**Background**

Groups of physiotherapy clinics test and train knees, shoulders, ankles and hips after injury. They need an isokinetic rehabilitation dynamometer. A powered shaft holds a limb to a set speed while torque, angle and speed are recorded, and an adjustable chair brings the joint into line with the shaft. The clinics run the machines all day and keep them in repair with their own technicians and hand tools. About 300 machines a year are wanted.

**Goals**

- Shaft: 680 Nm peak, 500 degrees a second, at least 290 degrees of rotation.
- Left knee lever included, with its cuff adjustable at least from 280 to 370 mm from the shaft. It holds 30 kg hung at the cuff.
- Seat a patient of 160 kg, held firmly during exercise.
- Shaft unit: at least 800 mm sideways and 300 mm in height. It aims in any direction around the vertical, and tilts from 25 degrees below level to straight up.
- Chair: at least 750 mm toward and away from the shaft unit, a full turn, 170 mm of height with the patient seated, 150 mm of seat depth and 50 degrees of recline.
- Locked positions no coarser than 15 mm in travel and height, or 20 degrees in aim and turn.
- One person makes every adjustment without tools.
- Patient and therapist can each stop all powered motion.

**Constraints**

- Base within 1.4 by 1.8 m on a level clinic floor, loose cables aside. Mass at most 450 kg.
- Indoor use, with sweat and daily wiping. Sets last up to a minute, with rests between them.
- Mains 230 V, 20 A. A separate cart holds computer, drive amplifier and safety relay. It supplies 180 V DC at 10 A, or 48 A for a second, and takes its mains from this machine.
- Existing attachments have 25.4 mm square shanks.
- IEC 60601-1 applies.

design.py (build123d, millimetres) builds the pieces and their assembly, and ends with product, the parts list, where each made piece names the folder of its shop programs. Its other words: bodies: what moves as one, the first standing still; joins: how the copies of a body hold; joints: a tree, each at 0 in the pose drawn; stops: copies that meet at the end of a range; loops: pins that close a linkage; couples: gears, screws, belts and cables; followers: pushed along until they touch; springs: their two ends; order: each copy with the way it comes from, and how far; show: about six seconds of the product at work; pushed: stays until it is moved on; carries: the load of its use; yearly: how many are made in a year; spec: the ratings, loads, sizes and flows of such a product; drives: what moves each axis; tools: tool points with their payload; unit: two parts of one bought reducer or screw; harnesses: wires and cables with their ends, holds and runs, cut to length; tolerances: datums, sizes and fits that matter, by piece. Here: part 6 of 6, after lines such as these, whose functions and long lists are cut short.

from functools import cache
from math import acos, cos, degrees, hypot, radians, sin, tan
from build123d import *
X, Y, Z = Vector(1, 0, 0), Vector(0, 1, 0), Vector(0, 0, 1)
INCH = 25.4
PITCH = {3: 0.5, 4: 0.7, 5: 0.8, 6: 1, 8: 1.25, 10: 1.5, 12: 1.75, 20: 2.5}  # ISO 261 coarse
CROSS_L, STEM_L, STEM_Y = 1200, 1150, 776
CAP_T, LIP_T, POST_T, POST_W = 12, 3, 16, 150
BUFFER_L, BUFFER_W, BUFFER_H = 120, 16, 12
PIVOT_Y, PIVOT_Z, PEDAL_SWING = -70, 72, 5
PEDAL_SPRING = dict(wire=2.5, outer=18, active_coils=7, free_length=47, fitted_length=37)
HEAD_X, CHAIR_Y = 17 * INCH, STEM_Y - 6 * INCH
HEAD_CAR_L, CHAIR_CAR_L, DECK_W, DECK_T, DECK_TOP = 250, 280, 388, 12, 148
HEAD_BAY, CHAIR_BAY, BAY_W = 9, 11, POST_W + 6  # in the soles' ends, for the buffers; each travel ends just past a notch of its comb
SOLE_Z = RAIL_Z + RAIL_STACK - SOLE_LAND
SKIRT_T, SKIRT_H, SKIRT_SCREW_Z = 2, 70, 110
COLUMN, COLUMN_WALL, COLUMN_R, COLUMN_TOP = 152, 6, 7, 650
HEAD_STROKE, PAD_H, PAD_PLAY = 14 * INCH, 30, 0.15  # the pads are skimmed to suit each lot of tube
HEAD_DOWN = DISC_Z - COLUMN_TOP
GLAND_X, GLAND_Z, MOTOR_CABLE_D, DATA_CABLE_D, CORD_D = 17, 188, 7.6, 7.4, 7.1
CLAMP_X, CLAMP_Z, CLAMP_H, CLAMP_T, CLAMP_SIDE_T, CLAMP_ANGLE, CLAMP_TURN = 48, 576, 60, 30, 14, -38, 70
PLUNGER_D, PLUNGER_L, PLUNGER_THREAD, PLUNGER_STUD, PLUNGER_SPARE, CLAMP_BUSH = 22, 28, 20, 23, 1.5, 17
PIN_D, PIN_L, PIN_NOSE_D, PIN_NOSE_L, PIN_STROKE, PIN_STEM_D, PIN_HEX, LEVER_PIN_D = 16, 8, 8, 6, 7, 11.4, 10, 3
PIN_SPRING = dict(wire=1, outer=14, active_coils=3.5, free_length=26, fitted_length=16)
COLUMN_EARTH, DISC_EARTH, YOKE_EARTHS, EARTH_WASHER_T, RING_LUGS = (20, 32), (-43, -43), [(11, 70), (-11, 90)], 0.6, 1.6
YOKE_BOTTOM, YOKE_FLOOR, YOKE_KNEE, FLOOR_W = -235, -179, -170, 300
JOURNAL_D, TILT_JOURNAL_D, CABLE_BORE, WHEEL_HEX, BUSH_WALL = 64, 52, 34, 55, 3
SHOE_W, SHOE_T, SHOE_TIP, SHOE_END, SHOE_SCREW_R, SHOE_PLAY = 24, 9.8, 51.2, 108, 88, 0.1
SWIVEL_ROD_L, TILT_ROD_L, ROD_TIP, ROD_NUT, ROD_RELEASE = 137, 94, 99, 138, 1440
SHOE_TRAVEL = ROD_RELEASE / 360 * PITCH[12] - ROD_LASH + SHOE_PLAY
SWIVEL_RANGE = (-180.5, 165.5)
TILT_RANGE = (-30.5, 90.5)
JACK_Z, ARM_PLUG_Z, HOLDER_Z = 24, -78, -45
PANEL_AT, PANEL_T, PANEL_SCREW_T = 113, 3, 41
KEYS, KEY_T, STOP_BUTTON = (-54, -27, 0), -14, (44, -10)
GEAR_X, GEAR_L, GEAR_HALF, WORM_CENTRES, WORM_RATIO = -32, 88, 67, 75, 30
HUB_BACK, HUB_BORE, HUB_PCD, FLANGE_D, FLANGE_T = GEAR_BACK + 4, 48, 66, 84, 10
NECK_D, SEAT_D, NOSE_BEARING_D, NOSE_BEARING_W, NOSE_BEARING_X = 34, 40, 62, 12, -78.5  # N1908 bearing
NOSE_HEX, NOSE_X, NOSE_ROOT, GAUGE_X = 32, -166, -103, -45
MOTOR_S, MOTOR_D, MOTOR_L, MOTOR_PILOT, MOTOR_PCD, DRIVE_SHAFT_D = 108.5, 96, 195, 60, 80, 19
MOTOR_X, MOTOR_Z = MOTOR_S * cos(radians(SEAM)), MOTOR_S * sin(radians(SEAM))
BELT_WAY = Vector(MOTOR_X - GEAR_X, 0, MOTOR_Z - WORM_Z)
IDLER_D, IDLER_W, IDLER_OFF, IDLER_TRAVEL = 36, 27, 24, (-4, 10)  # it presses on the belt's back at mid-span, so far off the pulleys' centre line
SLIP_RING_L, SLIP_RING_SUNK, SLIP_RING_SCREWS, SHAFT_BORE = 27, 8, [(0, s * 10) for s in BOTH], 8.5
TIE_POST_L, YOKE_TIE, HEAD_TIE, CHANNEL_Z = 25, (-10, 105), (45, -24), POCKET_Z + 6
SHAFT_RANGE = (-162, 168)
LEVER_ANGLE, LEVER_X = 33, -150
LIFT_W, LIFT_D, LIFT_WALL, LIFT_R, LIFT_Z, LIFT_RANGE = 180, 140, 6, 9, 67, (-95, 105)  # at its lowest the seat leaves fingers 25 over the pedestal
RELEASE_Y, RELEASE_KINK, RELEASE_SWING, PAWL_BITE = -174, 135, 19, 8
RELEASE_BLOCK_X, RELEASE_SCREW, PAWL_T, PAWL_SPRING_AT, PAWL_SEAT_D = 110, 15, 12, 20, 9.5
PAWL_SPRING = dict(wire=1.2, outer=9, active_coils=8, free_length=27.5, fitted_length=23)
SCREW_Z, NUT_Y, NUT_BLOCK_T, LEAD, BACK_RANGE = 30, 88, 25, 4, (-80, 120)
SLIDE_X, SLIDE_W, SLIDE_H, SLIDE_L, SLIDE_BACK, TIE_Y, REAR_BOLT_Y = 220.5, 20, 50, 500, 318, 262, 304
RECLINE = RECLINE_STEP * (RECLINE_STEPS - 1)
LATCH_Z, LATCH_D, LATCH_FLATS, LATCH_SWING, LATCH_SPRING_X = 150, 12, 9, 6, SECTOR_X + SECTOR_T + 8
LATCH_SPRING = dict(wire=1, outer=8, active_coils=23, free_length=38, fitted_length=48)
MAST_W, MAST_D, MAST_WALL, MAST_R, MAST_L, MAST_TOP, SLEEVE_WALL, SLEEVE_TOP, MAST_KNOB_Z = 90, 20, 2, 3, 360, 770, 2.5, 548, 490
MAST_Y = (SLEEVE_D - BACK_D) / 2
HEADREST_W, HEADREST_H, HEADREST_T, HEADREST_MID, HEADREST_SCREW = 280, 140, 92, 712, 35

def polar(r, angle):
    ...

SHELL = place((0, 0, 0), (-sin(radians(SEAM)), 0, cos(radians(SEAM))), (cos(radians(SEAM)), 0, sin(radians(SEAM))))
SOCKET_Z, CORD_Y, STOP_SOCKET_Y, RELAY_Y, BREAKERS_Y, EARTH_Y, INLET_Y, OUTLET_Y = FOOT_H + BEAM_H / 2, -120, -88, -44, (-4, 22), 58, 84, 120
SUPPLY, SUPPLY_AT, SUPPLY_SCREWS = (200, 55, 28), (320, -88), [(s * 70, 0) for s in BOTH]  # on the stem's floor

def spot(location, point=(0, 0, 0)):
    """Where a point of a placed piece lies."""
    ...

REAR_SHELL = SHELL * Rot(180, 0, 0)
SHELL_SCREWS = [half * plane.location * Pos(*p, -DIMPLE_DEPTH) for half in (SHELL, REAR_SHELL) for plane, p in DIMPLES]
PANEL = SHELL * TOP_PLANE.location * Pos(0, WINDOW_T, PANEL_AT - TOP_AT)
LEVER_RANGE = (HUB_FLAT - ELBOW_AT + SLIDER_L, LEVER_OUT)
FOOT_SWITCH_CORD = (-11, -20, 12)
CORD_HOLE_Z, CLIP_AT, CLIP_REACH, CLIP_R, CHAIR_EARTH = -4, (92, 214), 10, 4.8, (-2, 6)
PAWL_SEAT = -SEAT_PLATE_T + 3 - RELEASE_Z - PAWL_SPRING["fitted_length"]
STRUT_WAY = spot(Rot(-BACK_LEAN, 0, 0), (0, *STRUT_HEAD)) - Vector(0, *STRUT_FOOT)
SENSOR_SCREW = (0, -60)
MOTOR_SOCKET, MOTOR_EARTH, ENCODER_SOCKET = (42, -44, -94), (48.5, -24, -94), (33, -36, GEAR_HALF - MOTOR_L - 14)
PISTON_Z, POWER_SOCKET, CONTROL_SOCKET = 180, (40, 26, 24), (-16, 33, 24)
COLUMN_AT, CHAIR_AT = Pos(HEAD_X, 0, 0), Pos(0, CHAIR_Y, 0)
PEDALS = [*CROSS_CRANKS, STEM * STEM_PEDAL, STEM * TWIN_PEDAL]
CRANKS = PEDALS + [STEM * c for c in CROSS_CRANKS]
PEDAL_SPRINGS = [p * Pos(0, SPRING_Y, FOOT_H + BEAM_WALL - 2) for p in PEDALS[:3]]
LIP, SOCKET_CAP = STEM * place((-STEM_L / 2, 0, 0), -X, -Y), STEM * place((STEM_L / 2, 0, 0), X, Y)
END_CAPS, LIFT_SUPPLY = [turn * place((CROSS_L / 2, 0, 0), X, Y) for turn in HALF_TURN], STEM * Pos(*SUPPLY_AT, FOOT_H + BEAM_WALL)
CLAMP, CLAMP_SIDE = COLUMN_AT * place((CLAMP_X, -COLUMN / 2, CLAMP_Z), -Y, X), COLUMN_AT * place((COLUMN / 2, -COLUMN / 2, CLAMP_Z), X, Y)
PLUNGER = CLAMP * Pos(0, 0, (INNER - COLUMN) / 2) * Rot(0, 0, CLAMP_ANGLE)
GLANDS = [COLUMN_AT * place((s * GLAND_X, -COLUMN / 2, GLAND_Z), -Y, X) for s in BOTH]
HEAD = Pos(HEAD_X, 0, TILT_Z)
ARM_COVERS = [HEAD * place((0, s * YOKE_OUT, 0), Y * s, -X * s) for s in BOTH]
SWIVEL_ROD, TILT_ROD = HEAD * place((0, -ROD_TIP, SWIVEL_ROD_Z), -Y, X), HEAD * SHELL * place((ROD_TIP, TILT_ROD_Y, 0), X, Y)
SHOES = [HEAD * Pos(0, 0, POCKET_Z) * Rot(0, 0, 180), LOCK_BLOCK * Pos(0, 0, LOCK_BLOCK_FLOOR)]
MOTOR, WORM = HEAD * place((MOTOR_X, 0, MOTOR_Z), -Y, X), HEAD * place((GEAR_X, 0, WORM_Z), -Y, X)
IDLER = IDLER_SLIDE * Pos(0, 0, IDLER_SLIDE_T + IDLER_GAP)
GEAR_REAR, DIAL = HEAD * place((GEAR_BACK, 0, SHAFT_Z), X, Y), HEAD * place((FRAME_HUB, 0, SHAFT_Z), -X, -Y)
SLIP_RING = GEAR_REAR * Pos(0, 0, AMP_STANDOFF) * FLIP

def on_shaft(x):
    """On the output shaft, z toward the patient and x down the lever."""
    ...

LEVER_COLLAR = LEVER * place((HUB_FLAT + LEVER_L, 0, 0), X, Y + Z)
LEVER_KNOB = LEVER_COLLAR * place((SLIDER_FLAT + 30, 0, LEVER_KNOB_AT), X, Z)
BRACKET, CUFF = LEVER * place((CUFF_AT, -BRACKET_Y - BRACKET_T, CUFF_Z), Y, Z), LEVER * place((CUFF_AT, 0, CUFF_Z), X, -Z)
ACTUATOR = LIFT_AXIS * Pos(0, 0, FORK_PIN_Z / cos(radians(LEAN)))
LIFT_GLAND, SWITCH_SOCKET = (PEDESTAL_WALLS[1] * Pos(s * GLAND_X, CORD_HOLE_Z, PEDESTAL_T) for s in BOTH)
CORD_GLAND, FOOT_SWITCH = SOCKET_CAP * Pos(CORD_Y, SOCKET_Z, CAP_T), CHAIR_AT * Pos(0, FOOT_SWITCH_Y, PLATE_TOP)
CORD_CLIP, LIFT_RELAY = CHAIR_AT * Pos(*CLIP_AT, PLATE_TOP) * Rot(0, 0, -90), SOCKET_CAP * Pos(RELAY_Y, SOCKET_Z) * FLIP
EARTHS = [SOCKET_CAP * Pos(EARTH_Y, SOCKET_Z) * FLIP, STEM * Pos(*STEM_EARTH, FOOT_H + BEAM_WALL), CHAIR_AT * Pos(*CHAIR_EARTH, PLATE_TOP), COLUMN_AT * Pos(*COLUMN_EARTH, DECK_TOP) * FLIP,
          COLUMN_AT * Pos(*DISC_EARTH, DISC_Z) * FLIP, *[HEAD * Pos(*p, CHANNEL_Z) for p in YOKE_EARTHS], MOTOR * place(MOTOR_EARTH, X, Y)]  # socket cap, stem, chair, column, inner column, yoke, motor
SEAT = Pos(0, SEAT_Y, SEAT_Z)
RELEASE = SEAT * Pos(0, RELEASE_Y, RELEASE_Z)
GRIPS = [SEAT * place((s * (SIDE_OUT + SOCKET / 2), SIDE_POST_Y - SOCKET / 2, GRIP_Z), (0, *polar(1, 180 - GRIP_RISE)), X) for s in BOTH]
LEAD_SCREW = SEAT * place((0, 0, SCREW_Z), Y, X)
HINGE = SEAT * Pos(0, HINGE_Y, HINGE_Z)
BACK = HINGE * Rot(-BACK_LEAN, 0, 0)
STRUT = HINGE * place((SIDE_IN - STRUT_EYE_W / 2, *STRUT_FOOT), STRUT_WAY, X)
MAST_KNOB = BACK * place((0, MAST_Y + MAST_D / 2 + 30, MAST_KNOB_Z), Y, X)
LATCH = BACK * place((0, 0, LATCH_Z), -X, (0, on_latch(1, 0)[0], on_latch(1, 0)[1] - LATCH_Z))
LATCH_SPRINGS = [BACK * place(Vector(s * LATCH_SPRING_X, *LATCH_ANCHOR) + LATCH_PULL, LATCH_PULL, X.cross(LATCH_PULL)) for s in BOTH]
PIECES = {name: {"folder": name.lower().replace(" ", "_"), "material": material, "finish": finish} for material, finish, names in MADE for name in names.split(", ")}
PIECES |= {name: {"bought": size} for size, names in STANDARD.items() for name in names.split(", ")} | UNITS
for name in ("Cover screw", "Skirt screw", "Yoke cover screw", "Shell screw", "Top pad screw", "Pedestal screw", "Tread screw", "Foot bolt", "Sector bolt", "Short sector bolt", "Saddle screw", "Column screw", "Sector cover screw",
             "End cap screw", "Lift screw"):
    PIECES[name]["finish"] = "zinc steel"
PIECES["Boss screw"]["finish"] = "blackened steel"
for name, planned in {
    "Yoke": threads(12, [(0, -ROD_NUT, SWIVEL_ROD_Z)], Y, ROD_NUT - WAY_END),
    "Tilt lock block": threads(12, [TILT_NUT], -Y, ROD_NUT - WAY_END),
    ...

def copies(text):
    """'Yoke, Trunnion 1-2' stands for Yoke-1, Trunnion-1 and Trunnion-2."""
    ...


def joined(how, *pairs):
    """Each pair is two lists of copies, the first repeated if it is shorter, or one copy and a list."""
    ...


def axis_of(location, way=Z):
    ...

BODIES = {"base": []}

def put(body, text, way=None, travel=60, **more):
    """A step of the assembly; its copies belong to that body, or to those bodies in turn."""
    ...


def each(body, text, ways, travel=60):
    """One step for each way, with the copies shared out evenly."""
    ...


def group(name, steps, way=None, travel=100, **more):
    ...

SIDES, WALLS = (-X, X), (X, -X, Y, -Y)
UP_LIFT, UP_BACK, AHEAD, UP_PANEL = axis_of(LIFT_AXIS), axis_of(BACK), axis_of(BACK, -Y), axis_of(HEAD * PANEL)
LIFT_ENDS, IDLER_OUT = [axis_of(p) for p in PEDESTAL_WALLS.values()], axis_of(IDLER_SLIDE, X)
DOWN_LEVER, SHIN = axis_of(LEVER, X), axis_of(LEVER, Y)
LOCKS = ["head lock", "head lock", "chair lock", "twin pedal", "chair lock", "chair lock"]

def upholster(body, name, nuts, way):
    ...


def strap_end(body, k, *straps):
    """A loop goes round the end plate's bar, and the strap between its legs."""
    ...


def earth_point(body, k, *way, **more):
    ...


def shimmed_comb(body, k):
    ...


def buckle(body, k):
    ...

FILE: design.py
ORDER = [
    put("base", "Crossbar"), put("base", "Cover post 1-2, Thrust block 1-2", Z), *each("base", "Cap lug 1-4", (X, -X)), put("base", "Joint tongue 1-2", Y),
    *group("stem", [put("base", "Stem"), put("base", "Cover post 3-4, Thrust block 3-4", Z), put("base", "Stem lip", Z, 90), put("base", "Cover screw 11-12", -Y)], Y, 200),
    put("base", "Lift supply", Y, 370), put("base", "Supply screw 1-2", -Z), *earth_point("base", 2, path=[list(Z * 12), list(Y * 40)]),
    put("base", "Joint bolt 1-8", Z), put("base", "Levelling foot 1-8", -Z), put("base", "Joint cover", Z), put("base", "Cover screw 1-2", Z),
    *each("base", "Travel buffer 1-4", (X, -X, Y, -Y), 10),
    *[put(LOCKS[k], f"Pedal arm {k + 1}", axis_of(p, Y), 220) for k, p in enumerate(PEDALS)],
    put("base", "Pedal spring 1-2, Chair pedal spring", Z), put("base", "Pivot block 1-6", Z), put("base", "Pivot block screw 1-12", Z), put(LOCKS, "Lock crank 1-6", Z),
    *each("base", "Crank pivot 1-6", [axis_of(c, -X) for c in CRANKS], 45),
    *[put(LOCKS[k], f"Pedal arm screw {2 * k + 1}-{2 * k + 2}", Z) for k in range(4)],
    put(LOCKS[:3] + LOCKS[4:], "Comb spacer 1-5", Z), *shimmed_comb("head lock", 1), *shimmed_comb("chair lock", 2), put(LOCKS[:3] + LOCKS[4:], "Comb screw 1-5", Z), put("twin pedal", "Pull screw", Z),
    *[put(["base", car, car], f"Rail {k + 1}, Rail block {2 * k + 1}-{2 * k + 2}", Z, 90) for k, car in enumerate(["head carriage"] * 2 + ["chair carriage"] * 2)],
    put("base", "Rail screw 11-76", Z), put("base", "Rail screw 1-10", Z, aside={f"Rail block-{k}": [-75, 0, 0] if k < 5 else [0, -75, 0] for k in range(1, 9)}),
    *group("head sole", [put("head carriage", "Head sole"), put("head carriage", "Lock dog 1", -Z), put("head carriage", "Dog screw 1", Z)], Z), put("head carriage", "Block screw 1-16", Z),
    *group("chair sole", [put("chair carriage", "Chair sole"), put("chair carriage", "Lock dog 2", -Z), put("chair carriage", "Dog screw 2", Z)], Z), put("chair carriage", "Block screw 17-32", Z),
    put("base", "Crossbar cover, Stem cover", Z), put("base", "Cover screw 3-10", Z), *each("base", "End cap 1-2", (X, -X)), *each("base", "End cap screw 1-4", (X, -X)),
    *group("socket cap", [put("base", "Socket cap"), put("base", "Mains inlet, Cart outlet, Lift breaker 1-2, Stop socket, Cable gland 1", Y), put("base", "Socket screw 1-4", Y),
                          put("base", "Lift relay", -Y), put("base", "Socket screw 5-6", -Y), *earth_point("base", 1, -Y)], Y), put("base", "Socket cap screw 1-2", Y),
    *group("head saddle", [put("head carriage", "Head deck"), put("head carriage", "Head cheek 1-2", -Z)], Z), put("head carriage", "Saddle screw 1-6", Z, 70),
    *each("head carriage", "Head skirt 1-2", (Y, -Y)), *each("head carriage", "Skirt screw 1-4", SIDES, 15),
    *group("chair saddle", [put("chair carriage", "Chair deck"), put("chair carriage", "Chair cheek 1-2", -Z)], Z), put("chair carriage", "Saddle screw 7-12", Z, 70),
    *each("chair carriage", "Chair skirt 1-2", SIDES), *each("chair carriage", "Skirt screw 5-8", (-Y, Y), 15),
    *[put(LOCKS[k], text, Z) for k in range(4) for text in (f"Pedal tread {k + 1}", f"Tread screw {2 * k + 1}-{2 * k + 2}")],

    *group("column", [  # built and cabled lying on the bench, with its foot open
        put("head carriage", "Column foot"), put("head carriage", "Outer column", Z), *earth_point("head carriage", 4, -Z),
        *group("inner column", [
            put("inner column", "Swivel disc"), put("inner column", "Swivel spindle", -Z), put("inner column", "Inner column", -Z), put("inner column", "Swivel stop pin", Z), *earth_point("inner column", 5, -Z),
            put(["inner column", "head carriage"], "Gas spring body, Gas spring rod", -Z, 450), *each("inner column", "Column low pad 1-8", WALLS), *each("inner column", "Low pad screw 1-16", WALLS),
            *each("inner column", "Column low pad 9-10", WALLS[:2]), *each("inner column", "Low pad screw 17-20", WALLS[:2]), *each("head carriage", "Column top pad 1-4", WALLS)], Z, 520),
        put("head carriage", "Gas spring screw", -Z), put("head carriage", "Motor cable gland, Data cable gland, Column screw 1-2", -Y),
        *each("head carriage", "Top pad screw 1-8", WALLS), put("head carriage", "Clamp side block", X), put("head carriage", "Side block screw 1-2", X),
        *group("plunger", [put("height clamp", "Clamp plunger"), put("height pin", "Height pin spring", Y), put("height pin", "Height pin", Y, 80)], -Y),
        put("head carriage", "Clamp block", -Y), put("head carriage", "Clamp block screw 1-4", -Y), put("height pin", "Clamp lever", -Y), put("height pin", "Lever pin", axis_of(PLUNGER, -X), 30),
        put(["inner column", "yoke"], "Lower thrust race, Lower thrust bearing", Z),
        *group("yoke", [put("yoke", "Yoke"), put("yoke", "Swivel bush", -Z), *each("yoke", "Trunnion dowel 1-6", (-Y, Y)), put("yoke", "Tie post 1", Z), *earth_point("yoke", "6-7", Z)], Z),
        put(["yoke", "inner column"], "Upper thrust bearing, Upper thrust race", Z), put("inner column", "Swivel lock wheel", Z), put("inner column", "Tab washer", Z), put("inner column", "Swivel nut", Z),
        put("swivel lock", "Swivel lock rod", -Y, 190), put("swivel lock", "Lock knob 1", -Y), put("swivel shoe", "Lock shoe 1", Z), put("yoke", "Shoe screw 1", Z),
        put("yoke", "Yoke floor cover", Z), put("yoke", "Yoke cover screw 4-7, Head bumper 1-2", Z)], Z),
    put("head carriage", "Docking bar 1-2", Z), put("head carriage", "Column bolt 1-4, Foot bolt 1-2", Z),
    *group("head", [
        put(["head", "shaft", "worm", "head", "head", "shaft", "shaft"], "Gearbox case, Worm wheel, Worm, Taper bearing cup 1-2, Taper bearing cone 1-2"),
        *group("gauged shaft", [put("shaft", "Torque shaft"), put("shaft", "Strain gauge", SHIN), put("shaft", "Encoder ring", X), put(["shaft", "head"], "Slip ring rotor, Slip ring stator", X)], X, 200),
        put("shaft", "Shaft screw 1-8", X),
        put("head", "Angle sensor", X), put("head", "Sensor screw", X), put("head", "Motor plate", -Y), put("head", "Motor plate screw 1-4", -Y), put("head", "Motor steady", Y), put("head", "Steady screw 1-4, Tie post 2", Y),
        put(["head", "rotor"], "Motor case, Motor rotor", Y, 220), put("head", "Motor screw 1-4", -Y), *earth_point("head", 8, X), put("worm", "Worm pulley", -Y), put("worm", "Set screw 2", -X, 25),
        *group("belt", [put("head", "Belt"), put("rotor", "Motor pulley", path=[list(-BELT_WAY), list(-Y * 40)])], -Y), put("rotor", "Set screw 1", -BELT_WAY.normalized(), 25),
        *group("frame", [put("head", "Head frame"), *each("head", "Tilt bush 1-2", (-Y, Y)), put("head", "Shell lug", X), put("head", "Lug screw 1-2", X),
                         put("head", "Lock block dowel 1-2", -Y), put("head", "Tilt lock block", -Y), put("head", "Lock block screw 1-2", -Y), put("head", "Drag lining", Y),
                         put("head", "Stop block", -X), put("head", "Stop block screw 1-2, Stop foot screw 1-2", -X)], -X, 240),
        put("head", "Gearbox bolt 1-4", -X), put(["shaft", "head"], "Nose bearing inner, Nose bearing outer", -X, 100), put("head", "Shaft seal", -X, 100),
        *group("idler", [put("head", "Idler slide"), put(["head", "idler"], "Idler stud, Idler roller", -Y)], IDLER_OUT),
        put("head", "Idler washer", -Y, 20), put("head", "Idler screw", -Y, 20), put("head", "Jack screw", IDLER_OUT),
        put("head", "Board standoff 1-4", X), put("head", "Amplifier board", X), put("head", "Board screw 1-6", X),
        *group("key panel", [
            put("head", "Key panel"), put("head", "Key standoff 1-2, Stop button", UP_PANEL), put("head", "Stop button nut", -UP_PANEL),
            *group("keys", [put("head", "Key board"), put("head", "Rotate key 1-2, Hold key", UP_PANEL)], -UP_PANEL), put("head", "Board screw 7-8", -UP_PANEL)], UP_PANEL),
        put("head", "Panel screw 1-4", UP_PANEL),
        *group("tilt wheel", [put("yoke", "Tilt lock wheel"), put("yoke", "Tilt stop pin", Y)], -Y), *each("yoke", "Drag plate 1, Drag spring, Drag plate 2", [Y] * 3),
        put("tilt lock", "Tilt lock rod", axis_of(TILT_ROD)), put("tilt lock", "Lock knob 2", axis_of(TILT_ROD)), put("tilt shoe", "Lock shoe 2", -Y), put("head", "Shoe screw 2", -Y)], Z, 260),
    *each("yoke", "Trunnion 1-2", (-Y, Y), 130), *each("yoke", "Trunnion screw 1-12", (-Y, Y)),
    put("yoke", "Front arm cover", -Y), put("yoke", "Yoke cover screw 1-2, Arm plug", -Y),
    *group("jack cover", [put("yoke", "Rear arm cover"), put("yoke", "Hand stop jack", Y), put("yoke", "Jack nut", -Y)], Y),
    put("yoke", "Hand stop holster", Y), put("yoke", "Yoke cover screw 3, Holster screw", Y), put("yoke", "Hand stop", Y),
    put("head", "Front shell", path=[list(axis_of(SHELL) * 36), list(-X * 200)]), *each("head", "Shell screw 1-4", [axis_of(p) for p in SHELL_SCREWS[0:4:2]], 14),
    put("head", "Rear shell", path=[list(axis_of(REAR_SHELL) * 36), list(X * 200)]), *each("head", "Shell screw 5-8", [axis_of(p) for p in SHELL_SCREWS[4::2]], 14),
    put("head", "Dial", -X, 100), put("head", "Panel screw 5-7", -X),

    *group("pedestal", [
        put("chair carriage", "Pedestal foot"), put("chair carriage", "Pedestal left side, Pedestal right side", Z), put("chair carriage", "Pedestal front, Pedestal rear", UP_LIFT, 420),
        put("chair carriage", "Cable gland 2, Switch socket", LIFT_ENDS[1]), *earth_point("chair carriage", 3, path=[list(Z * 12), list(UP_LIFT * 420)]),
        *group("actuator", [put(["chair carriage", "lift"], "Actuator case, Actuator rod"), put("chair carriage", "Actuator fork 1", -Z), put("lift", "Actuator fork 2", Z), put(["chair carriage", "lift"], "Fork pin 1-2", X)], UP_LIFT, 420),
        put("chair carriage", "Fork screw 1-2", -Z)], Z),
    put("chair carriage", "Foot bolt 3-8", Z), put("chair carriage", "Docking clevis 1-2", -Y), put("chair carriage", "Clevis screw 1-2", -Y),
    put("chair carriage", "Foot switch, Cord clip", Z), put("chair carriage", "Foot switch screw 1-2, Clip screw", Z),
    *group("lift", [put("lift", "Lift tube"), put("lift", "Index disc", Z), *each("lift", "Lift screw 1-2", SIDES)], UP_LIFT, 420), put("lift", "Fork screw 3-4", Z),
    *each("chair carriage", "Lift guide 1-16", [*SIDES, *LIFT_ENDS]), *each("chair carriage", "Flange screw 1-8, Lift guide nut 1-8", [*SIDES, *LIFT_ENDS]), *each("lift", "Height pointer 1-2", SIDES),
    *each("chair carriage", "Cover standoff 1-6", LIFT_ENDS, 20), *each("chair carriage", "Pedestal front cover, Pedestal rear cover", (-Y, LIFT_ENDS[1]), 50),
    *each("chair carriage", "Pedestal screw 1-6", LIFT_ENDS, 20), put("chair carriage", "Pedestal screw 7-10", UP_LIFT, 20),
    put(["lift", "seat"], "Slewing ring outer, Slewing ring inner", Z), put("lift", "Ring screw 1-8", Z),
    *group("seat frame", [
        put("seat", "Seat plate"), put("seat", "Thrust block 5-6", -Z), put("seat", "Left side rail, Right side rail", Z), put("seat", "Seat apron", -Y),
        put("seat", "Cushion tab 1-4, Strap tab, Front socket 1-2", Z), *each("seat", "Side post 1-2", SIDES), *each("seat", "Buckle pad 1-4", SIDES * 2),
        put("seat", "Clamp boss 1-2", -Z), *each("seat", "Clamp boss 4-7", (X, -X)), put("seat", "Post boss 1-2, Grip tube 1-2", -Y, 30), put("seat", "Hand grip 1-2", axis_of(GRIPS[0]), 130),
        put("seat", "Clamp knob 3-4", -Z), put("seat", "Clamp knob 5-6", -Y), *each("seat", "Boss screw 1-2", SIDES),
        put("seat", "Slide button 1-4", -Z, 90), put("seat", "Slide guide 1-4", -Z), put("seat", "Slide guide nut 1-4", -Z), *each("seat", "Slide screw 1-4", (X, -X)), *each("seat", "Slide screw nut 1-4", (X, -X)),
        put("seat", "Pawl spring", -Z), *group("release", [put("swivel release", "Swivel release"), put("swivel release", "Swivel pawl", -Z), put("swivel release", "Release grip 1-2", -Z)], -Z),
        put("seat", "Release block 1-2", -Z), put("seat", "Release block washer 1-4", -Z), put("seat", "Release block screw 1-4", -Z),
        *group("lead screw", [put("seat", "Nut block"), put(["seat", "crank"], "Lead nut, Lead screw", -Y, 240), put("seat", "Lead nut screw 1-6", -Y, 30)], Z), put("seat", "Nut block screw 1-2", -Z)], Z),
    put("seat", "Seat plate screw 1-6", Z),
    *group("back carrier", [put("carrier", "Carrier tie"), *each("carrier", "Slide bar 1-2", SIDES),
                            *[step for name in ("Sector spacer 1-2", "Recline sector 1-2", "Sector bolt 1-4", "Short sector bolt 1-4") for step in each("carrier", name, SIDES)]], Y, 440),
    put("crank", "Handwheel", Y), put("crank", "Cross pin", axis_of(LEAD_SCREW, Y), 30),
    *group("thigh strap's end", strap_end("seat", 3), Z), put("seat", "Strap screw 3", -X, 30),
    *upholster("seat", "Seat", "1-4", Z), *each("seat", "Seat screw 1-4", [-Z] * 4, 90),
    *group("back frame", [put("back", "Back upright 1"), put("back", "Back tie 1-2", X), put("back", "Back upright 2", X), put("back", "Headrest sleeve", UP_BACK), put("back", "Strap anchor", AHEAD), put("back", "Clamp boss 3", -AHEAD),
                          *each("back", "Buckle pad 5-6", SIDES)], Z, 130),
    *each("back", "Hinge pin 1-2", SIDES), *each("back", "Recline stop screw 1-2", SIDES), *each("back", "Hinge nut 1-4", (X, -X)), *each("back", "Latch stop screw 1-2", SIDES), *each("back", "Long spring anchor 1-2", SIDES),
    put("recline latch", "Latch shaft", X, 500), *[step for name in ("Recline pawl 1-2", "Pawl screw 1-2", "Short spring anchor 1-2") for step in each("recline latch", name, SIDES)],
    put("back", "Latch spring 1-2", X.cross(axis_of(LATCH_SPRINGS[0])), 20),
    put(["strut rod", "strut body"], "Back strut rod, Back strut body", Y), put("carrier", "Strut foot screw", -X), put("back", "Strut head screw", -X),
    *upholster("back", "Back", "5-8", AHEAD), put("back", "Back screw 1-4", -AHEAD),
    put("headrest", "Headrest mast", UP_BACK, 160), put("headrest clamp", "Clamp knob 2", -AHEAD), *upholster("headrest", "Headrest", "9-10", AHEAD), put("headrest", "Headrest screw 1-2", -AHEAD),
    *[step for k, body in enumerate(["seat"] * 4 + ["back"] * 2, 1) for step in buckle(body, k)],
    *[step for k, side in enumerate(SIDES, 1) for step in group(f"shoulder strap {k}", [*strap_end("back", k, f"Shoulder strap {k}"), put("back", f"Shoulder pad {k}", side)], side)], put("back", "Strap screw 1-2", UP_BACK, 15),
    put("seat", "Thigh strap", in_place="threaded"), put("seat", "Thigh pad", Z),  # it comes sewn to its loop; its free end is led through cushion and buckle
    put("carrier", "Lap strap spacer", -X, 10), *group("lap strap", [*strap_end("carrier", 4, "Lap strap"), put("carrier", "Lap pad", -X)], -X, 10), put("carrier", "Lap strap screw", -X, 17),
    *[step for name in ("Cover spacer 1-6", "Sector cover 1-2", "Sector cover screw 1-6") for step in each("carrier", name, SIDES, 20)],

    *group("stop collar", [put("shaft", "Stop collar"), put("shaft", "Index pin", -X)], -X, 70), put("shaft", "Set screw 3", DOWN_LEVER, 35),
    *group("knee lever", [put("shaft", "Lever hub"), put("shaft", "Lever tube", DOWN_LEVER), put("shaft", "Lever collar", DOWN_LEVER)], -X, 60), put("shaft", "Retaining knob", -X, 30),
    *group("cuff", [
        put("cuff", "Lever slider"), put("cuff", "Lever offset", -SHIN), put("cuff", "Cuff carrier", -X), put("cuff", "Cuff bracket", SHIN),
        *group("taped strap", [put("cuff", "Cuff strap"), *each("cuff", "Loop tape, Hook tape", [DOWN_LEVER] * 2, 110)], in_place="threaded"),
        put("cuff", "Calf pad", path=[list(SHIN * 3), list(DOWN_LEVER * 140)]), put("cuff", "Shin pad", DOWN_LEVER, 140)], DOWN_LEVER, 200),
    put("lever clamp", "Clamp knob 1", axis_of(LEVER_KNOB), 35),
]

JOINS = [
    *joined("weld",  # MIG; the lever is TIG welded right through its vee-ground ends, and the welds are dressed smooth before it is chromed
            ("Crossbar", "Joint tongue 1-2, Cap lug 1-4, Cover post 1-2, Thrust block 1-2"), ("Stem", "Cover post 3-4, Thrust block 3-4"),
            ("Head deck", "Head cheek 1-2"), ("Chair deck", "Chair cheek 1-2"), ("Column foot", "Outer column"), ("Swivel disc", "Swivel spindle, Inner column"),
            ("Lever tube", "Lever hub, Lever collar"), ("Lever offset", "Lever slider, Cuff carrier"), ("Cuff carrier", "Cuff bracket"), ("Pedestal foot", "Pedestal left side, Pedestal right side, Pedestal front, Pedestal rear"),
            ("Pedestal front", "Pedestal left side, Pedestal right side"), ("Pedestal rear", "Pedestal left side, Pedestal right side"), ("Lift tube", "Index disc"),
            ("Left side rail", "Seat plate, Seat apron, Cushion tab 1-2, Side post 1, Buckle pad 1, Buckle pad 3, Clamp boss 4-5"), ("Right side rail", "Seat plate, Seat apron, Cushion tab 3-4, Side post 2, Buckle pad 2, Buckle pad 4, Clamp boss 6-7"),
            ("Seat apron", "Front socket 1-2, Strap tab"), ("Seat plate", "Thrust block 5-6"), ("Back upright 1-2", "Buckle pad 5-6"),
            ("Front socket 1-2, Headrest sleeve", "Clamp boss 1-3"), ("Side post 1-2", "Grip tube 1-2, Post boss 1-2"), ("Swivel release", "Swivel pawl"),
            ("Back upright 1", "Back tie 1-2"), ("Back upright 2", "Back tie 1-2"), ("Headrest sleeve", "Back tie 2, Strap anchor")),
    *joined("press", ("Swivel disc, Tilt lock wheel, Stop collar", "Swivel stop pin, Tilt stop pin, Index pin"), ("Yoke", "Swivel bush, Trunnion dowel 1-6"), ("Head frame", "Tilt bush 1-2, Nose bearing outer, Shaft seal"),
            ("Torque shaft", "Nose bearing inner"), ("Head frame", "Lock block dowel 1-2"), ("Key panel", "Key standoff 1-2"), ("Actuator fork 1-2", "Fork pin 1-2"),
            ("Swivel spindle", "Swivel lock wheel"), ("Left side rail", "Slide button 1-2"), ("Right side rail", "Slide button 3-4"),
            ("Lead screw, Height pin", "Cross pin, Lever pin"), ("Grip tube 1-2", "Hand grip 1-2"), ("Swivel release", "Release grip 1-2"),
            ("Seat board", "Tee nut 1-4"), ("Back board", "Tee nut 5-8"), ("Headrest board", "Tee nut 9-10"),
            ("Hand stop jack", "Hand stop")),  # a plug, held by the socket's detent ring
    *joined("glue", ("Cover post 1-4", "Travel buffer 1-4"), ("Torque shaft", "Strain gauge, Encoder ring, Slip ring rotor"), ("Cuff bracket", "Calf pad"), ("Cuff strap", "Shin pad"),
            ("Head frame", "Drag lining"), ("Yoke floor cover", "Head bumper 1-2"),
            *[(f"{name} foam", f"{name} board, {name} cover") for name in ("Seat", "Back", "Headrest")]),  # each cover is also turned under its board and stapled
    *joined("solder", ("Key board", "Rotate key 1-2, Hold key")),
    *joined("snap", ("Front arm cover", "Arm plug")),
    *joined("sew", *[("Shoulder strap 1-2, Thigh strap, Lap strap", sewn) for sewn in ("Shoulder pad 1-2, Thigh pad, Lap pad", "Strap loop 1-4")], ("Cuff strap", "Loop tape, Hook tape")),
]


def joint(name, kind, on, moves, location, way=Z, span=None, **more):
    return {"name": name, "type": kind, "on": on, "moves": moves, "at": list(spot(location)), "axis": list(axis_of(location, way)), **({"range": list(span)} if span else {}), **more}


def stops(name, span, first, last=None):
    return [{"joint": name, "at": at, "between": copies(pair)} for at, pair in zip(span, (first, last or first))]


def carriage_range(beam_l, car_l, bay, at):
    free = (beam_l - car_l) / 2 + SKIRT_T + bay - POST_T - BUFFER_H
    return -free - at, free - at


HEAD_TRAVEL, CHAIR_TRAVEL = carriage_range(CROSS_L, HEAD_CAR_L, HEAD_BAY, HEAD_X), carriage_range(STEM_L, CHAIR_CAR_L, CHAIR_BAY, CHAIR_Y - STEM_Y)
HEAD_HEIGHT, PEDAL_RANGE, SHOE_RANGE = (-HEAD_DOWN, HEAD_STROKE - HEAD_DOWN), (0, PEDAL_SWING), (-SHOE_PLAY / 2, SHOE_TRAVEL)

HEADREST_RANGE, STRUT_STROKE = (SLEEVE_TOP - HEADREST_MID + HEADREST_H / 2, 33), (-45, 1)
PIVOT = Pos(0, PIVOT_Y, PIVOT_Z)
CHAIR_CLEAR, LEVER_UP = {"chair pedal": PEDAL_SWING, "chair travel": 20 * INCH}, {"shaft": LEVER_ANGLE - 180}
HEIGHT_FREE = {"height clamp": CLAMP_TURN, "height pin": PIN_STROKE}
JOINTS = [
    joint("head pedal", "hinge", "base", "head lock", PEDALS[0] * PIVOT, -X, PEDAL_RANGE),
    joint("head travel", "slide", "base", "head carriage", Pos(HEAD_X, 0, SOLE_Z), X, HEAD_TRAVEL, after={**CHAIR_CLEAR, "head pedal": PEDAL_SWING}, holds_by=copies("Lock comb 1, Lock dog 1")),
    joint("height clamp", "screw", "head carriage", "height clamp", CLAMP, Z, (0, CLAMP_TURN), pitch=PITCH[PLUNGER_THREAD]),
    joint("height pin", "slide", "height clamp", "height pin", PLUNGER * Pos(0, 0, PIN_L / 2), Z, (0, PIN_STROKE)),
    joint("head height", "slide", "head carriage", "inner column", Pos(HEAD_X, 0, COLUMN_TOP), Z, HEAD_HEIGHT, after=HEIGHT_FREE, holds_by=copies("Clamp plunger, Inner column")),  # the gas spring bears the weight; the plunger clamps, and its pin locks every half inch
    joint("swivel lock", "screw", "yoke", "swivel lock", SWIVEL_ROD, Z, (0, ROD_RELEASE), pitch=PITCH[12]),
    joint("swivel shoe", "slide", "yoke", "swivel shoe", SHOES[0] * Pos(0, SHOE_SCREW_R, SHOE_T / 2), Y, SHOE_RANGE),
    joint("head swivel", "hinge", "inner column", "yoke", HEAD * Pos(0, 0, YOKE_BOTTOM), Z, SWIVEL_RANGE, after={**CHAIR_CLEAR, **LEVER_UP, "swivel lock": ROD_RELEASE}, holds_by=copies("Lock shoe 1, Swivel lock wheel")),
    joint("tilt lock", "screw", "head", "tilt lock", TILT_ROD, Z, (0, ROD_RELEASE), pitch=PITCH[12]),
    joint("tilt shoe", "slide", "head", "tilt shoe", SHOES[1] * Pos(0, SHOE_SCREW_R, SHOE_T / 2), Y, SHOE_RANGE),
    joint("head tilt", "hinge", "yoke", "head", HEAD, Y, TILT_RANGE, after={**CHAIR_CLEAR, **LEVER_UP, "tilt lock": ROD_RELEASE}, holds_by=copies("Lock shoe 2, Tilt lock wheel")),
    joint("shaft", "hinge", "head", "shaft", on_shaft(GEAR_X), -Z, SHAFT_RANGE, after=CHAIR_CLEAR),  # beside the chair, the controller's limits keep the lever to the knee's range
    joint("worm", "hinge", "head", "worm", WORM),
    joint("rotor", "hinge", "head", "rotor", MOTOR),
    joint("idler", "hinge", "head", "idler", IDLER * Pos(0, 0, IDLER_W / 2)),
    joint("lever clamp", "screw", "shaft", "lever clamp", LEVER_KNOB, Z, (0, 360), pitch=PITCH[8]),
    joint("lever length", "slide", "shaft", "cuff", LEVER_COLLAR, Z, LEVER_RANGE, after={"lever clamp": 360}, holds_by=copies("Clamp knob 1, Lever slider")),
    joint("chair pedal", "hinge", "base", "chair lock", PEDALS[2] * PIVOT, -X, PEDAL_RANGE),
    joint("twin pedal", "hinge", "base", "twin pedal", PEDALS[3] * PIVOT, -X, PEDAL_RANGE),
    joint("chair travel", "slide", "base", "chair carriage", Pos(0, CHAIR_Y, SOLE_Z), Y, CHAIR_TRAVEL, after={**LEVER_UP, **HEIGHT_FREE, "head height": 250, "chair pedal": PEDAL_SWING}, holds_by=copies("Lock comb 2, Lock dog 2")),
    joint("chair lift", "slide", "chair carriage", "lift", ACTUATOR, Z, LIFT_RANGE),
    joint("swivel release", "hinge", "seat", "swivel release", RELEASE, X, (0, RELEASE_SWING)),
    joint("chair swivel", "hinge", "lift", "seat", SEAT, after={**CHAIR_CLEAR, "chair lift": 60, "swivel release": RELEASE_SWING}, holds_by=copies("Swivel pawl, Index disc")),
    joint("back slide", "slide", "seat", "carrier", LEAD_SCREW, Z, BACK_RANGE),
    joint("back crank", "hinge", "carrier", "crank", LEAD_SCREW * Pos(0, 0, TIE_Y)),
    joint("recline latch", "hinge", "back", "recline latch", LATCH, Z, (0, LATCH_SWING)),
    joint("recline", "hinge", "carrier", "back", HINGE, -X, (0, RECLINE), holds_by=copies("Recline pawl 1, Recline sector 1")),
    joint("strut swing", "hinge", "carrier", "strut rod", STRUT, -X, (-1, 35)),
    joint("strut stroke", "slide", "strut rod", "strut body", STRUT * Pos(0, 0, 60), Z, STRUT_STROKE),
    joint("headrest clamp", "screw", "back", "headrest clamp", MAST_KNOB, Z, (0, 360), pitch=PITCH[8]),
    joint("headrest", "slide", "back", "headrest", BACK * Pos(0, MAST_Y, SLEEVE_TOP), Z, HEADREST_RANGE, after={"headrest clamp": 360}, comes_out=True, holds_by=copies("Clamp knob 2, Headrest mast")),
]


def spring_between(copy, first, second, location, spring):
    return {"copy": copy, "from": [first, list(spot(location))], "to": [second, list(spot(location, (0, 0, spring["fitted_length"])))]}


# ---------------------------------------------------------------- Wiring
# 230 V, 20 A from the wall: inlet to the outlet for the cart, which has the main breaker, and through a 3 A breaker and a relay contact
#   in each pole to the lift's supply in the stem (1.2 A). Mains goes no further.
# 24 V DC, 10 A from that supply: the guarded cord to the lift actuator. The foot switch only closes the actuator's control inputs (10 mA).
# Protective earth: socket cap, stem and, by the cord's third core, the chair's pedestal; the motor by its cable, and from it yoke, inner column and column foot.
# 180 V DC, 10 A (48 A for a second) from the cart's servo drive: the motor cable. Sets last a minute or less, with rests between them;
#   motor, gearbox and frame store a set's heat, and the motor's thermostat opens the stop loop at 90 C.
# 12 V, 0.2 A from the cart: the data cable to the amplifier board, whose 5 V feed torque bridge (over the slip ring), angle sensor, motor encoder and keys.
#   Its cores lie in twisted pairs, in the order of their pins and the colours of DIN 47100; the encoder's lines are RS-422, ended in the cart by 120 ohms and 1 nF.
# Stop loop, two channels of 24 V from the cart's safety relay: data cable, stop button and hand stop in series.
# 24 V, 0.7 A switched by that relay: motor brake (data cable) and lift relay (stop socket). An open loop thus cuts both drives, applies the brake
#   and drops the cart's motor contactor, whose back contacts put a resistor across the armature.

def point_of(location, *point):
    return [round(c, 2) for c in spot(location, point)]


def way_of(location, direction):
    return [round(c, 4) for c in axis_of(location, direction)]


def terminal(copy, by, location, point, out, row=None, **more):
    return {"on": copy + "-1", "by": by, "at": point_of(location, *point), "out": way_of(location, out), **({"row": way_of(location, row)} if row else {}), **more}


def socket(ref, board="Amplifier board-1", **more):
    return {"board": board, "ref": ref, **more}


def gripped(copy, location):
    return {"by": copy, "at": point_of(location, 0, 0, 9), "along": way_of(location, Z)}


def on_motor(y, angle, along):
    """A lead taped to the motor's can."""
    x, z = polar(MOTOR_D / 2 + 1.8, angle)
    return {"tape": {"by": "tape", "on": "Motor case-1", "at": point_of(HEAD, MOTOR_X + x, y, MOTOR_Z + z), "along": way_of(HEAD, along)}}


def led(location, *points):
    return [point_of(location, *p) for p in points]


def leads(first, second, size, nets):
    """Pin for pin from one end to the other; each net with its colour."""
    return [[net, f"{first}.{k}", f"{second}.{k}", f"{size} {colour}", 0.6 if "BRAKE" in net else 0.1] for k, (net, colour) in enumerate((item.split() for item in nets.split(", ")), 1)]


def earth(k, out, **more):
    """The ring under an earth screw."""
    return terminal("Earth screw", "ring M5", EARTHS[k - 1], (0, 0, EARTH_WASHER_T), out, Z, on=f"Earth screw-{k}", **more)


DATA_CORES = {"+12V": "white", "GND": "brown", "TORQUE": "green", "REF": "yellow", "ENC_A+": "grey", "ENC_A-": "pink", "ENC_B+": "blue", "ENC_B-": "red", "ANGLE": "black", "KEY_HOLD": "violet",
              "KEY_CW": "grey-pink", "KEY_CCW": "red-blue", "STOP1_OUT": "white-green", "STOP1_IN": "brown-green", "STOP2_OUT": "white-yellow", "STOP2_IN": "yellow-brown",
              "BRAKE+": "white-grey", "BRAKE-": "grey-brown"}
BOND, CHAIR_ON = "1.5 mm2 flex green-yellow", "Clip screw-1"
CORD_LOOP = [[120, 1470, 12], [85, 1550, 30], [50, 1520, 110], [50, 1380, 138], [70, 1150, 136], [100, 940, 145]]
COIL = led(COLUMN_AT * Pos(2, -2, 0), (24, 12, 222), (15, 38, 246), *[(*polar(42, 135 + 45 * k), 274 + 16 * k) for k in range(19)])  # takes up the column's stroke and the swivel
SPINDLE_WAY = led(HEAD, (-5, -29, -310), (0, -12, -272), (0, -9, -232), (0, 4, -200), (0, 45, -186))
# Untaped from the yoke's floor on, each cable twists over its whole length to the head; they are tied off with the head at half its tilt.
YOKE_WAY = led(HEAD, (0, 160, -200), (0, 196, -176), (0, 210, -130), (0, 221, -70), (0, 215, -17), (0, 195, 3), (0, 167, 10), (-2, 135, 6), (12, 104, -8))
IN_STEM = SOCKET_CAP * Pos(0, SOCKET_Z, 0)
BRIDGE, HEAD_HUNG = "+5V red, SIG+ green, SIG- white, GND black", "Trunnion screw-12"
ON_HEAD = {"after": HEAD_HUNG, "fitted_in_place": True}  # the crimped ends pass the trunnion, and get their housings in the open head
HARNESSES = [
    {"name": "Head cables", "after": "Shoe screw-1",
     "ends": {"drive": {"by": "open", "at": [-330, -215, 4], "out": [1, 0, 0]}, "controller": {"by": "open", "at": [-330, -300, 4], "out": [1, 0, 0]},
              "motor": terminal("Motor case", "Powerpole 3", MOTOR, MOTOR_SOCKET, -Y, Z, **ON_HEAD), "data": socket("J1", **ON_HEAD),
              "jack": terminal("Hand stop jack", "solder", ARM_COVERS[1], (0, JACK_Z - 5, -7), -Y, X, pitch=2, fitted_in_place=True), "hand": socket("J7", **ON_HEAD),
              "column": earth(4, Y), "yoke": earth(6, Y), "case": earth(8, -X, after=HEAD_HUNG)},
     "holds": {"g1": gripped("Motor cable gland-1", GLANDS[0]), "g2": gripped("Data cable gland-1", GLANDS[1]), "y": {"at": point_of(COLUMN_AT, 12, -18, 201), "along": [0.45, 1, 0.5]},
               "t1": {"tie": "Tie post-1", "at": point_of(HEAD, 0, YOKE_TIE[1], CHANNEL_Z + 15), "along": [0, 1, 0]},
               "bore": {"by": "tape", "on": "Trunnion-2", "at": point_of(HEAD, 2 - CABLE_BORE / 2, 186, 0), "along": [0, -1, 0], "after": HEAD_HUNG},
               "t2": {"tie": "Tie post-2", "at": point_of(HEAD, HEAD_TIE[0], 92, HEAD_TIE[1] + 11), "along": [1, 0, 0], "after": HEAD_HUNG}},
     "runs": [["drive", 1010, [-100, -205, 4], [150, -215, 4], [350, -250, 20], [408, -235, 140], "g1", 76, "y"],
              ["controller", 1090, [-100, -285, 4], [200, -280, 4], [400, -290, 20], [448, -250, 140], "g2", 71, "y"],
              {"via": ["y", 1015, *COIL, *SPINDLE_WAY, "t1"], "cover": "tape"}, ["t1", 445, *YOKE_WAY, "t2"],
              ["column", 90, "y"], ["yoke", 60, "t1"], ["t2", 110, "case"],
              ["t2", 82, "motor"], ["t2", 145, *led(HEAD, (85, 88, -18), (107, 58, -25)), "data"],
              ["jack", 75, *led(HEAD, (-12, 224, 4), (-24, 221, 6), (-19, 212, 2)), "bore", 145, *led(HEAD, (-13, 135, -3), (8, 96, -13)), "t2", 80, *led(HEAD, (82, 75, -22)), "hand"]],
     "wires": leads("jack", "hand", "AWG26 silicone", "STOP1_MID orange, STOP1_IN yellow, STOP2_MID white, STOP2_IN grey")
              + [["PE", f"{a}.1", f"{b}.1", BOND] for a, b in (("case", "yoke"), ("yoke", "column"))],
     "cables": [{"kind": "3x1.5 screened robot cable", "d": MOTOR_CABLE_D, "from": "drive", "to": "motor",
                 "cores": [["M+", "1", "1", "brown", 10], ["M-", "2", "2", "blue", 10], ["PE", "3", "3", "green-yellow", 0]]},
                {"kind": "18x0.14 screened robot cable in twisted pairs", "d": DATA_CABLE_D, "from": "controller", "to": "data",
                 "cores": [[net, str(k), str(k), colour, 0.6 if "BRAKE" in net else 0.2] for k, (net, colour) in enumerate(DATA_CORES.items(), 1)]}]},
    {"name": "Swivel bond", "after": "Shoe screw-1", "ends": {"yoke": earth(7, -Y), "disc": earth(5, X)},
     "runs": [["yoke", 325, *led(HEAD, (-13, 55, -192), (-13, 25, -186), (-10, 2, -200), (-11, 0, -275), (-12, 2, -310), (-20, -30, -325), (-10, -45, -285)), "disc"]], "wires": [["PE", "yoke.1", "disc.1", BOND]]},
    {"name": "Gauge lead", "after": "Slip ring rotor-1",
     "ends": {"gauge": terminal("Strain gauge", "solder", on_shaft(GAUGE_X), (0, NECK_D / 2 + 1.4, -9), -Z, X, pitch=1.5),
              "ring": terminal("Slip ring rotor", "lead", on_shaft(HUB_BACK + FLANGE_T), (0, 0, SLIP_RING_SUNK), Z, X, pitch=1)},
     "runs": [{"via": ["gauge", 70, *led(on_shaft(GAUGE_X), (0, 17, -19), (0, 7, -20), (0, 0, -28)), "ring"], "cover": "twisted"}],
     "wires": leads("gauge", "ring", "AWG30 silicone", BRIDGE)},
    {"name": "Slip ring lead", "after": "Board screw-6",
     "ends": {"ring": terminal("Slip ring stator", "lead", SLIP_RING, (0, 0, 0), -Z, Y, pitch=1), "board": socket("J2", fitted_in_place=True)},
     "runs": [{"via": ["ring", 55, point_of(GEAR_REAR, -8, 0, 72), "board"], "cover": "twisted"}],
     "wires": leads("ring", "board", "AWG30 silicone", BRIDGE)},
    {"name": "Angle lead", "after": "Board screw-4",
     "ends": {"sensor": terminal("Angle sensor", "lead", GEAR_REAR * Pos(*SENSOR_SCREW), (-8, 3, 14), Z, Y, pitch=1.2), "board": socket("J3")},
     "runs": [{"via": ["sensor", 85, *led(GEAR_REAR, (-10, -50, 45), (-16, -40, 68)), "board"], "cover": "twisted"}],
     "wires": leads("sensor", "board", "AWG26", "+5V red, ANGLE_IN green, GND black")},
    {"name": "Feedback lead", "after": "Board screw-4",
     "ends": {"motor": terminal("Motor case", "JST XH 8", MOTOR, ENCODER_SOCKET, -Y, Z), "board": socket("J4")},
     "runs": [{"via": ["motor", 150, *led(HEAD, (86, 134, 36), (76, 105, 30), (80, 75, 26), (90, 50, 14)), "board"], "cover": "sleeve"}],
     "wires": leads("motor", "board", "AWG26", "+5V red, A_IN yellow, B_IN grey, GND black, STOP1_OUT orange, STOP1_COOL violet, BRAKE+ brown, BRAKE- blue")},
    {"name": "Key lead", "after": "Panel screw-4",
     "ends": {"keys": socket("J1", "Key board-1", after="Board screw-8"), "board": socket("J5")},
     "holds": on_motor(16, -90, X),
     "runs": [{"via": ["keys", 100, point_of(HEAD, 16, 20, 55), "tape", 75, point_of(HEAD, 86, 14, 32), "board"], "cover": "sleeve"}],
     "wires": leads("keys", "board", "AWG26", "+5V red, KEY_CW pink, KEY_CCW blue, KEY_HOLD violet, GND black")},
    {"name": "Stop lead", "after": "Panel screw-4",
     "ends": {"button": terminal("Stop button", "solder", HEAD * PANEL, (*STOP_BUTTON, PANEL_T - 24), -Z, X, pitch=3.5, after="Stop button nut-1"), "board": socket("J6")},
     "holds": on_motor(-30, -90, X),
     "runs": [{"via": ["button", 110, *led(HEAD, (-10, -42, 60), (16, -36, 55)), "tape", 75, point_of(HEAD, 86, -26, 32), "board"], "cover": "twisted"}],
     "wires": leads("button", "board", "AWG24", "STOP1_COOL violet, STOP1_MID orange, STOP2_OUT green, STOP2_MID white")},
    {"name": "Mains", "after": "Earth screw-1",
     "ends": {"inlet": terminal("Mains inlet", "spade 6.3", IN_STEM, (INLET_Y, 0, CAP_T - 22), -Z, X, pitch=8), "outlet": terminal("Cart outlet", "spade 6.3", IN_STEM, (OUTLET_Y, 0, CAP_T - 22), -Z, X, pitch=8),
              **{f"breaker{k}": terminal("Lift breaker", "spade 6.3", IN_STEM, (y, 0, CAP_T - 34), -Z, X, pitch=9, on=f"Lift breaker-{k}") for k, y in enumerate(BREAKERS_Y, 1)},
              "relay": terminal("Lift relay", "spade 4.8", LIFT_RELAY, (0, -5, 36), Z, X, pitch=8), "earth": earth(1, -X), "frame": earth(2, -X, after="Earth screw-2"),
              "supply": terminal("Lift supply", "lead", LIFT_SUPPLY, (SUPPLY[0] / 2, 12, 17), X, Y, pitch=4, after="Supply screw-2"),
              "output": terminal("Lift supply", "lead", LIFT_SUPPLY, (SUPPLY[0] / 2, -20, 17), X, Y, pitch=4, after="Supply screw-2"),
              "cord": {"by": "strip", "at": point_of(IN_STEM, CORD_Y, 0, -25), "along": way_of(IN_STEM, Z)},  # its cores meet the supply's leads in butt splices
              "tail": {"by": "strip", "at": point_of(LIFT_GLAND, 0, 0, -22), "along": way_of(LIFT_GLAND, Z), "body": "chair carriage", "after": CHAIR_ON},
              "chair": earth(3, X + Y, after=CHAIR_ON, fitted_in_place=True), "actuator": terminal("Actuator case", "Mega-Fit 2x2", ACTUATOR, POWER_SOCKET, -Z, X, after=CHAIR_ON, fitted_in_place=True)},
     "holds": {"gland": gripped("Cable gland-1", CORD_GLAND), "entry": gripped("Cable gland-2", LIFT_GLAND), "clip": {"by": "Cord clip-1", "at": point_of(CORD_CLIP, 0, CLIP_REACH, CLIP_R), "along": [0, 1, 0]},
               **{name: {"at": point_of(IN_STEM, y, 0, -90), "along": way_of(IN_STEM, X)} for name, y in (("a", 55), ("b", -25), ("c", -80))},
               "d": {"at": point_of(IN_STEM, CORD_Y, 0, -60), "along": way_of(IN_STEM, Z)},
               "e": {"at": point_of(CORD_GLAND, 0, 0, 38), "along": [0, 1, 0]}, "f": {"at": point_of(CORD_CLIP, -19, CLIP_REACH, CLIP_R), "along": [0, 1, 0]}},
     "runs": [*[{"via": via, "cover": "sleeve"} for via in (
                  ["outlet", 105, "a"], ["inlet", 78, "a", 85, "b", 57, "c", 54, "d", 37, "cord"], ["earth", 140, *led(IN_STEM, (35, 5, -16), (35, 5, -60)), "b"], ["supply", 110, "c"], ["output", 130, "d"],
                  ["breaker1", 63, "b"], ["breaker2", 80, "b"], ["relay", 60, "c"], ["frame", 95, *led(IN_STEM, (-96, -10, -50), (-104, -8, -78)), "c"])],
              ["cord", 46, "gland", 29, "e"], {"via": ["e", 1100, *CORD_LOOP, "f"], "cover": "conduit 10"},
              ["f", 19, "clip", 185, *led(CHAIR_AT, (102, 160, 168), (65, 125, 180)), "entry", 31, "tail"], ["tail", 75, "actuator"], ["tail", 110, "chair"]],
     "wires": [["L", "inlet.1", "outlet.1", "4 mm2 brown", 18], ["PE", "inlet.2", "outlet.2", "4 mm2 green-yellow"], ["N", "inlet.3", "outlet.3", "4 mm2 blue", 18],
               ["PE", "inlet.2", "earth.1", "2.5 mm2 green-yellow"], ["PE", "outlet.2", "frame.1", "2.5 mm2 green-yellow"],
               ["L", "inlet.1", "breaker1.1", "2.5 mm2 brown", 1.2], ["N", "outlet.3", "breaker2.1", "2.5 mm2 blue", 1.2],  # a second wire on a tab has a piggyback receptacle
               ["L_FUSED", "breaker1.2", "relay.3", "1 mm2 brown", 1.2], ["N_FUSED", "breaker2.2", "relay.4", "1 mm2 blue", 1.2],
               ["L_LIFT", "supply.1", "relay.1", "1 mm2 brown", 1.2], ["N_LIFT", "supply.2", "relay.2", "1 mm2 blue", 1.2], ["PE", "supply.3", "frame.1", "1 mm2 green-yellow"],
               ["PE", "cord.3", "frame.1", "1.5 mm2 green-yellow"], ["+24V", "output.1", "cord.1", "1.5 mm2 red", 10], ["0V", "output.2", "cord.2", "1.5 mm2 black", 10],
               ["PE", "tail.3", "chair.1", "1.5 mm2 green-yellow"], ["+24V", "tail.1", "actuator.1", "1.5 mm2 brown", 10], ["0V", "tail.2", "actuator.2", "1.5 mm2 blue", 10]],
     "cables": [{"kind": "3x1.5 robot cable", "d": CORD_D, "from": "cord", "to": "tail", "cores": [["+24V", "1", "1", "brown", 10], ["0V", "2", "2", "blue", 10], ["PE", "3", "3", "green-yellow", 0]]}]},
    {"name": "Relay lead", "after": "Socket screw-6",
     "ends": {"socket": terminal("Stop socket", "lead", IN_STEM, (STOP_SOCKET_Y, 0, CAP_T - 8), -Z, X, pitch=2), "coil": terminal("Lift relay", "spade 4.8", LIFT_RELAY, (-16, 0, 28), -X, Y, pitch=8)},
     "runs": [{"via": ["socket", 41, "coil"], "cover": "sleeve"}],
     "wires": leads("socket", "coil", "AWG22 600 V", "SAFE+ red, SAFE- black")},
    {"name": "Control lead", "after": CHAIR_ON,
     "ends": {"socket": terminal("Switch socket", "lead", SWITCH_SOCKET, (0, 0, -8), -Z, X, pitch=2), "actuator": terminal("Actuator case", "Micro-Fit 1x3", ACTUATOR, CONTROL_SOCKET, -Z, X)},
     "runs": [{"via": ["socket", 85, "actuator"], "cover": "sleeve"}],
     "wires": leads("socket", "actuator", "AWG22", "COMMON brown, UP blue, DOWN black")},
    {"name": "Foot switch lead", "after": CHAIR_ON,
     "ends": {"switch": terminal("Foot switch", "mould", FOOT_SWITCH, FOOT_SWITCH_CORD, -Y, X), "plug": terminal("Switch socket", "M12 3", SWITCH_SOCKET, (0, 0, 13), Z, X)},
     "runs": [["switch", 57, "plug"]],
     "cables": [{"kind": "3x0.34 cable", "d": 4.7, "from": "switch", "to": "plug", "cores": [["COMMON", "1", "1", "brown", 0.01], ["UP", "2", "2", "blue", 0.01], ["DOWN", "3", "3", "black", 0.01]]}]},
]

product = {
    "name": "Isokinetic rehabilitation dynamometer",
    "yearly": 300,
    "pieces": PIECES,
    "bodies": BODIES,
    "joins": JOINS,
    "joints": JOINTS,
    "stops": [
        *stops("head pedal", PEDAL_RANGE, "Pedal arm 1, Crossbar"), *stops("chair pedal", PEDAL_RANGE, "Pedal arm 3, Stem"),
        *stops("head travel", HEAD_TRAVEL, "Head sole, Travel buffer 1", "Head sole, Travel buffer 2"),
        *stops("chair travel", CHAIR_TRAVEL, "Chair sole, Travel buffer 3", "Chair sole, Travel buffer 4"),
        *stops("head height", HEAD_HEIGHT, "Swivel disc, Outer column", "Column low pad 9, Column top pad"),
        *stops("height pin", (0, PIN_STROKE), "Clamp lever, Clamp plunger", "Height pin, Clamp plunger"), *stops("strut stroke", STRUT_STROKE, "Back strut rod, Back strut body"),
        *stops("swivel shoe", SHOE_RANGE, "Lock shoe 1, Swivel lock wheel", "Lock shoe 1, Yoke"), *stops("tilt shoe", SHOE_RANGE, "Lock shoe 2, Tilt lock wheel", "Lock shoe 2, Tilt lock block"),
        *stops("head swivel", SWIVEL_RANGE, "Swivel stop pin, Yoke"), *stops("head tilt", TILT_RANGE, "Tilt stop pin, Head frame"), *stops("shaft", SHAFT_RANGE, "Stop collar, Stop block"),
        *stops("lever length", LEVER_RANGE, "Lever slider, Lever hub", "Lever slider, Clamp knob 1"), *stops("chair lift", LIFT_RANGE, "Actuator rod, Actuator case"),
        *stops("swivel release", (0, RELEASE_SWING), "Swivel pawl, Index disc", "Swivel pawl, Seat plate"),
        *stops("back slide", BACK_RANGE, "Sector spacer 1, Left side rail", "Lead screw, Lead nut"), *stops("recline", (0, RECLINE), "Recline stop screw, Recline sector"),
        *stops("recline latch", (0, LATCH_SWING), "Latch stop screw, Recline pawl"), *stops("headrest", HEADREST_RANGE[:1], "Headrest cover, Headrest sleeve"),
    ],
    "loops": [{"between": ["strut body", "back"], "at": list(spot(STRUT, (0, 0, STRUT_WAY.length))), "axis": list(X)}],
    "couples": [
        {"follows": "worm", "drive": "shaft", "ratio": WORM_RATIO, "between": copies("Worm, Worm wheel"), "unit": True},
        {"follows": "rotor", "drive": "worm", "between": copies("Motor pulley, Worm pulley"), "belt": "Belt-1"},
        {"follows": "idler", "drive": "worm", "between": copies("Idler roller, Worm pulley"), "belt": "Belt-1", "crossed": True},  # it runs on the belt's back
        {"follows": "back crank", "drive": "back slide", "ratio": 360 / LEAD, "between": copies("Lead screw, Lead nut"), "unit": True},
    ],
    "followers": [
        {"joint": "twin pedal", "between": copies("Pull screw, Lock comb 2"), "toward": 1},
        {"joint": "recline latch", "between": copies("Recline pawl 1, Recline sector 1"), "toward": -1},  # a hand lifts it out of its notch first
        {"joint": "swivel shoe", "between": copies("Lock shoe 1, Swivel lock rod"), "pushed": True},
        {"joint": "tilt shoe", "between": copies("Lock shoe 2, Tilt lock rod"), "pushed": True},
    ],
    "springs": [
        *[spring_between(name, "base", lock, p, PEDAL_SPRING) for name, lock, p in zip(copies("Pedal spring 1-2, Chair pedal spring"), LOCKS, PEDAL_SPRINGS)],
        spring_between("Pawl spring-1", "swivel release", "seat", RELEASE * Pos(0, PAWL_SPRING_AT, PAWL_SEAT), PAWL_SPRING),
        spring_between("Height pin spring-1", "height pin", "height clamp", PLUNGER * Pos(0, 0, PIN_L), PIN_SPRING),
        *[spring_between(f"Latch spring-{k + 1}", "back", "recline latch", p, LATCH_SPRING) for k, p in enumerate(LATCH_SPRINGS)],
    ],
    "drives": [
        {"joint": "shaft", "by": copies("Motor case, Motor rotor"), "rated": 140, "peak": 680, "speed": 500, "brake": True},  # 5 and 24 Nm x 36 x 0.8; 3000 rpm / 36
        {"joint": "chair lift", "by": copies("Actuator case, Actuator rod"), "rated": 6000, "peak": 6000, "speed": 12, "brake": True},  # its screw locks itself
    ],
    "tools": [{"on": "Cuff bracket-1", "at": list(spot(CUFF)), "payload_kg": 30}],
    "carries": [{"on": ["Seat board-1"], "newtons": 1600}],
    "tolerances": {"together": [["Yoke", "Trunnion"], ["Head frame", "Tilt lock block"]]},  # each pair is bolted up, drilled and reamed through for its dowels, and marked as a pair
    "harnesses": HARNESSES,
    "order": ORDER,
    "show": [
        {"move": {"shaft": 38}, "seconds": 0.6}, {"move": {"shaft": -55}, "seconds": 0.8}, {"move": {"shaft": 38}, "seconds": 0.8}, {"move": {"shaft": 0}, "seconds": 0.5},
        {"move": {"chair pedal": PEDAL_SWING, "head pedal": PEDAL_SWING, **HEIGHT_FREE, "swivel lock": ROD_RELEASE, "tilt lock": ROD_RELEASE, "swivel release": RELEASE_SWING}, "seconds": 0.5},
        {"move": {"chair travel": 20 * INCH, "chair lift": 80, "recline": 30, "back slide": 40}, "seconds": 1.2},
        {"move": {"head travel": -34 * INCH, "head height": 12 * INCH, "head swivel": -180, "head tilt": 30, "chair swivel": -30}, "seconds": 1.8},
        {"move": {"chair pedal": 0, "head pedal": 0, "height clamp": 0, "height pin": 0, "swivel lock": 0, "tilt lock": 0, "swivel release": 0}, "seconds": 0.5},
        {"move": {"shaft": 125}, "seconds": 0.8}, {"move": {"shaft": -45}, "seconds": 0.9},
    ],
    "spec": {
        "grams": 338000,
        "volts": 230,
        "loads": [{"joint": "shaft", "newton_metres": 680}],
    },
}
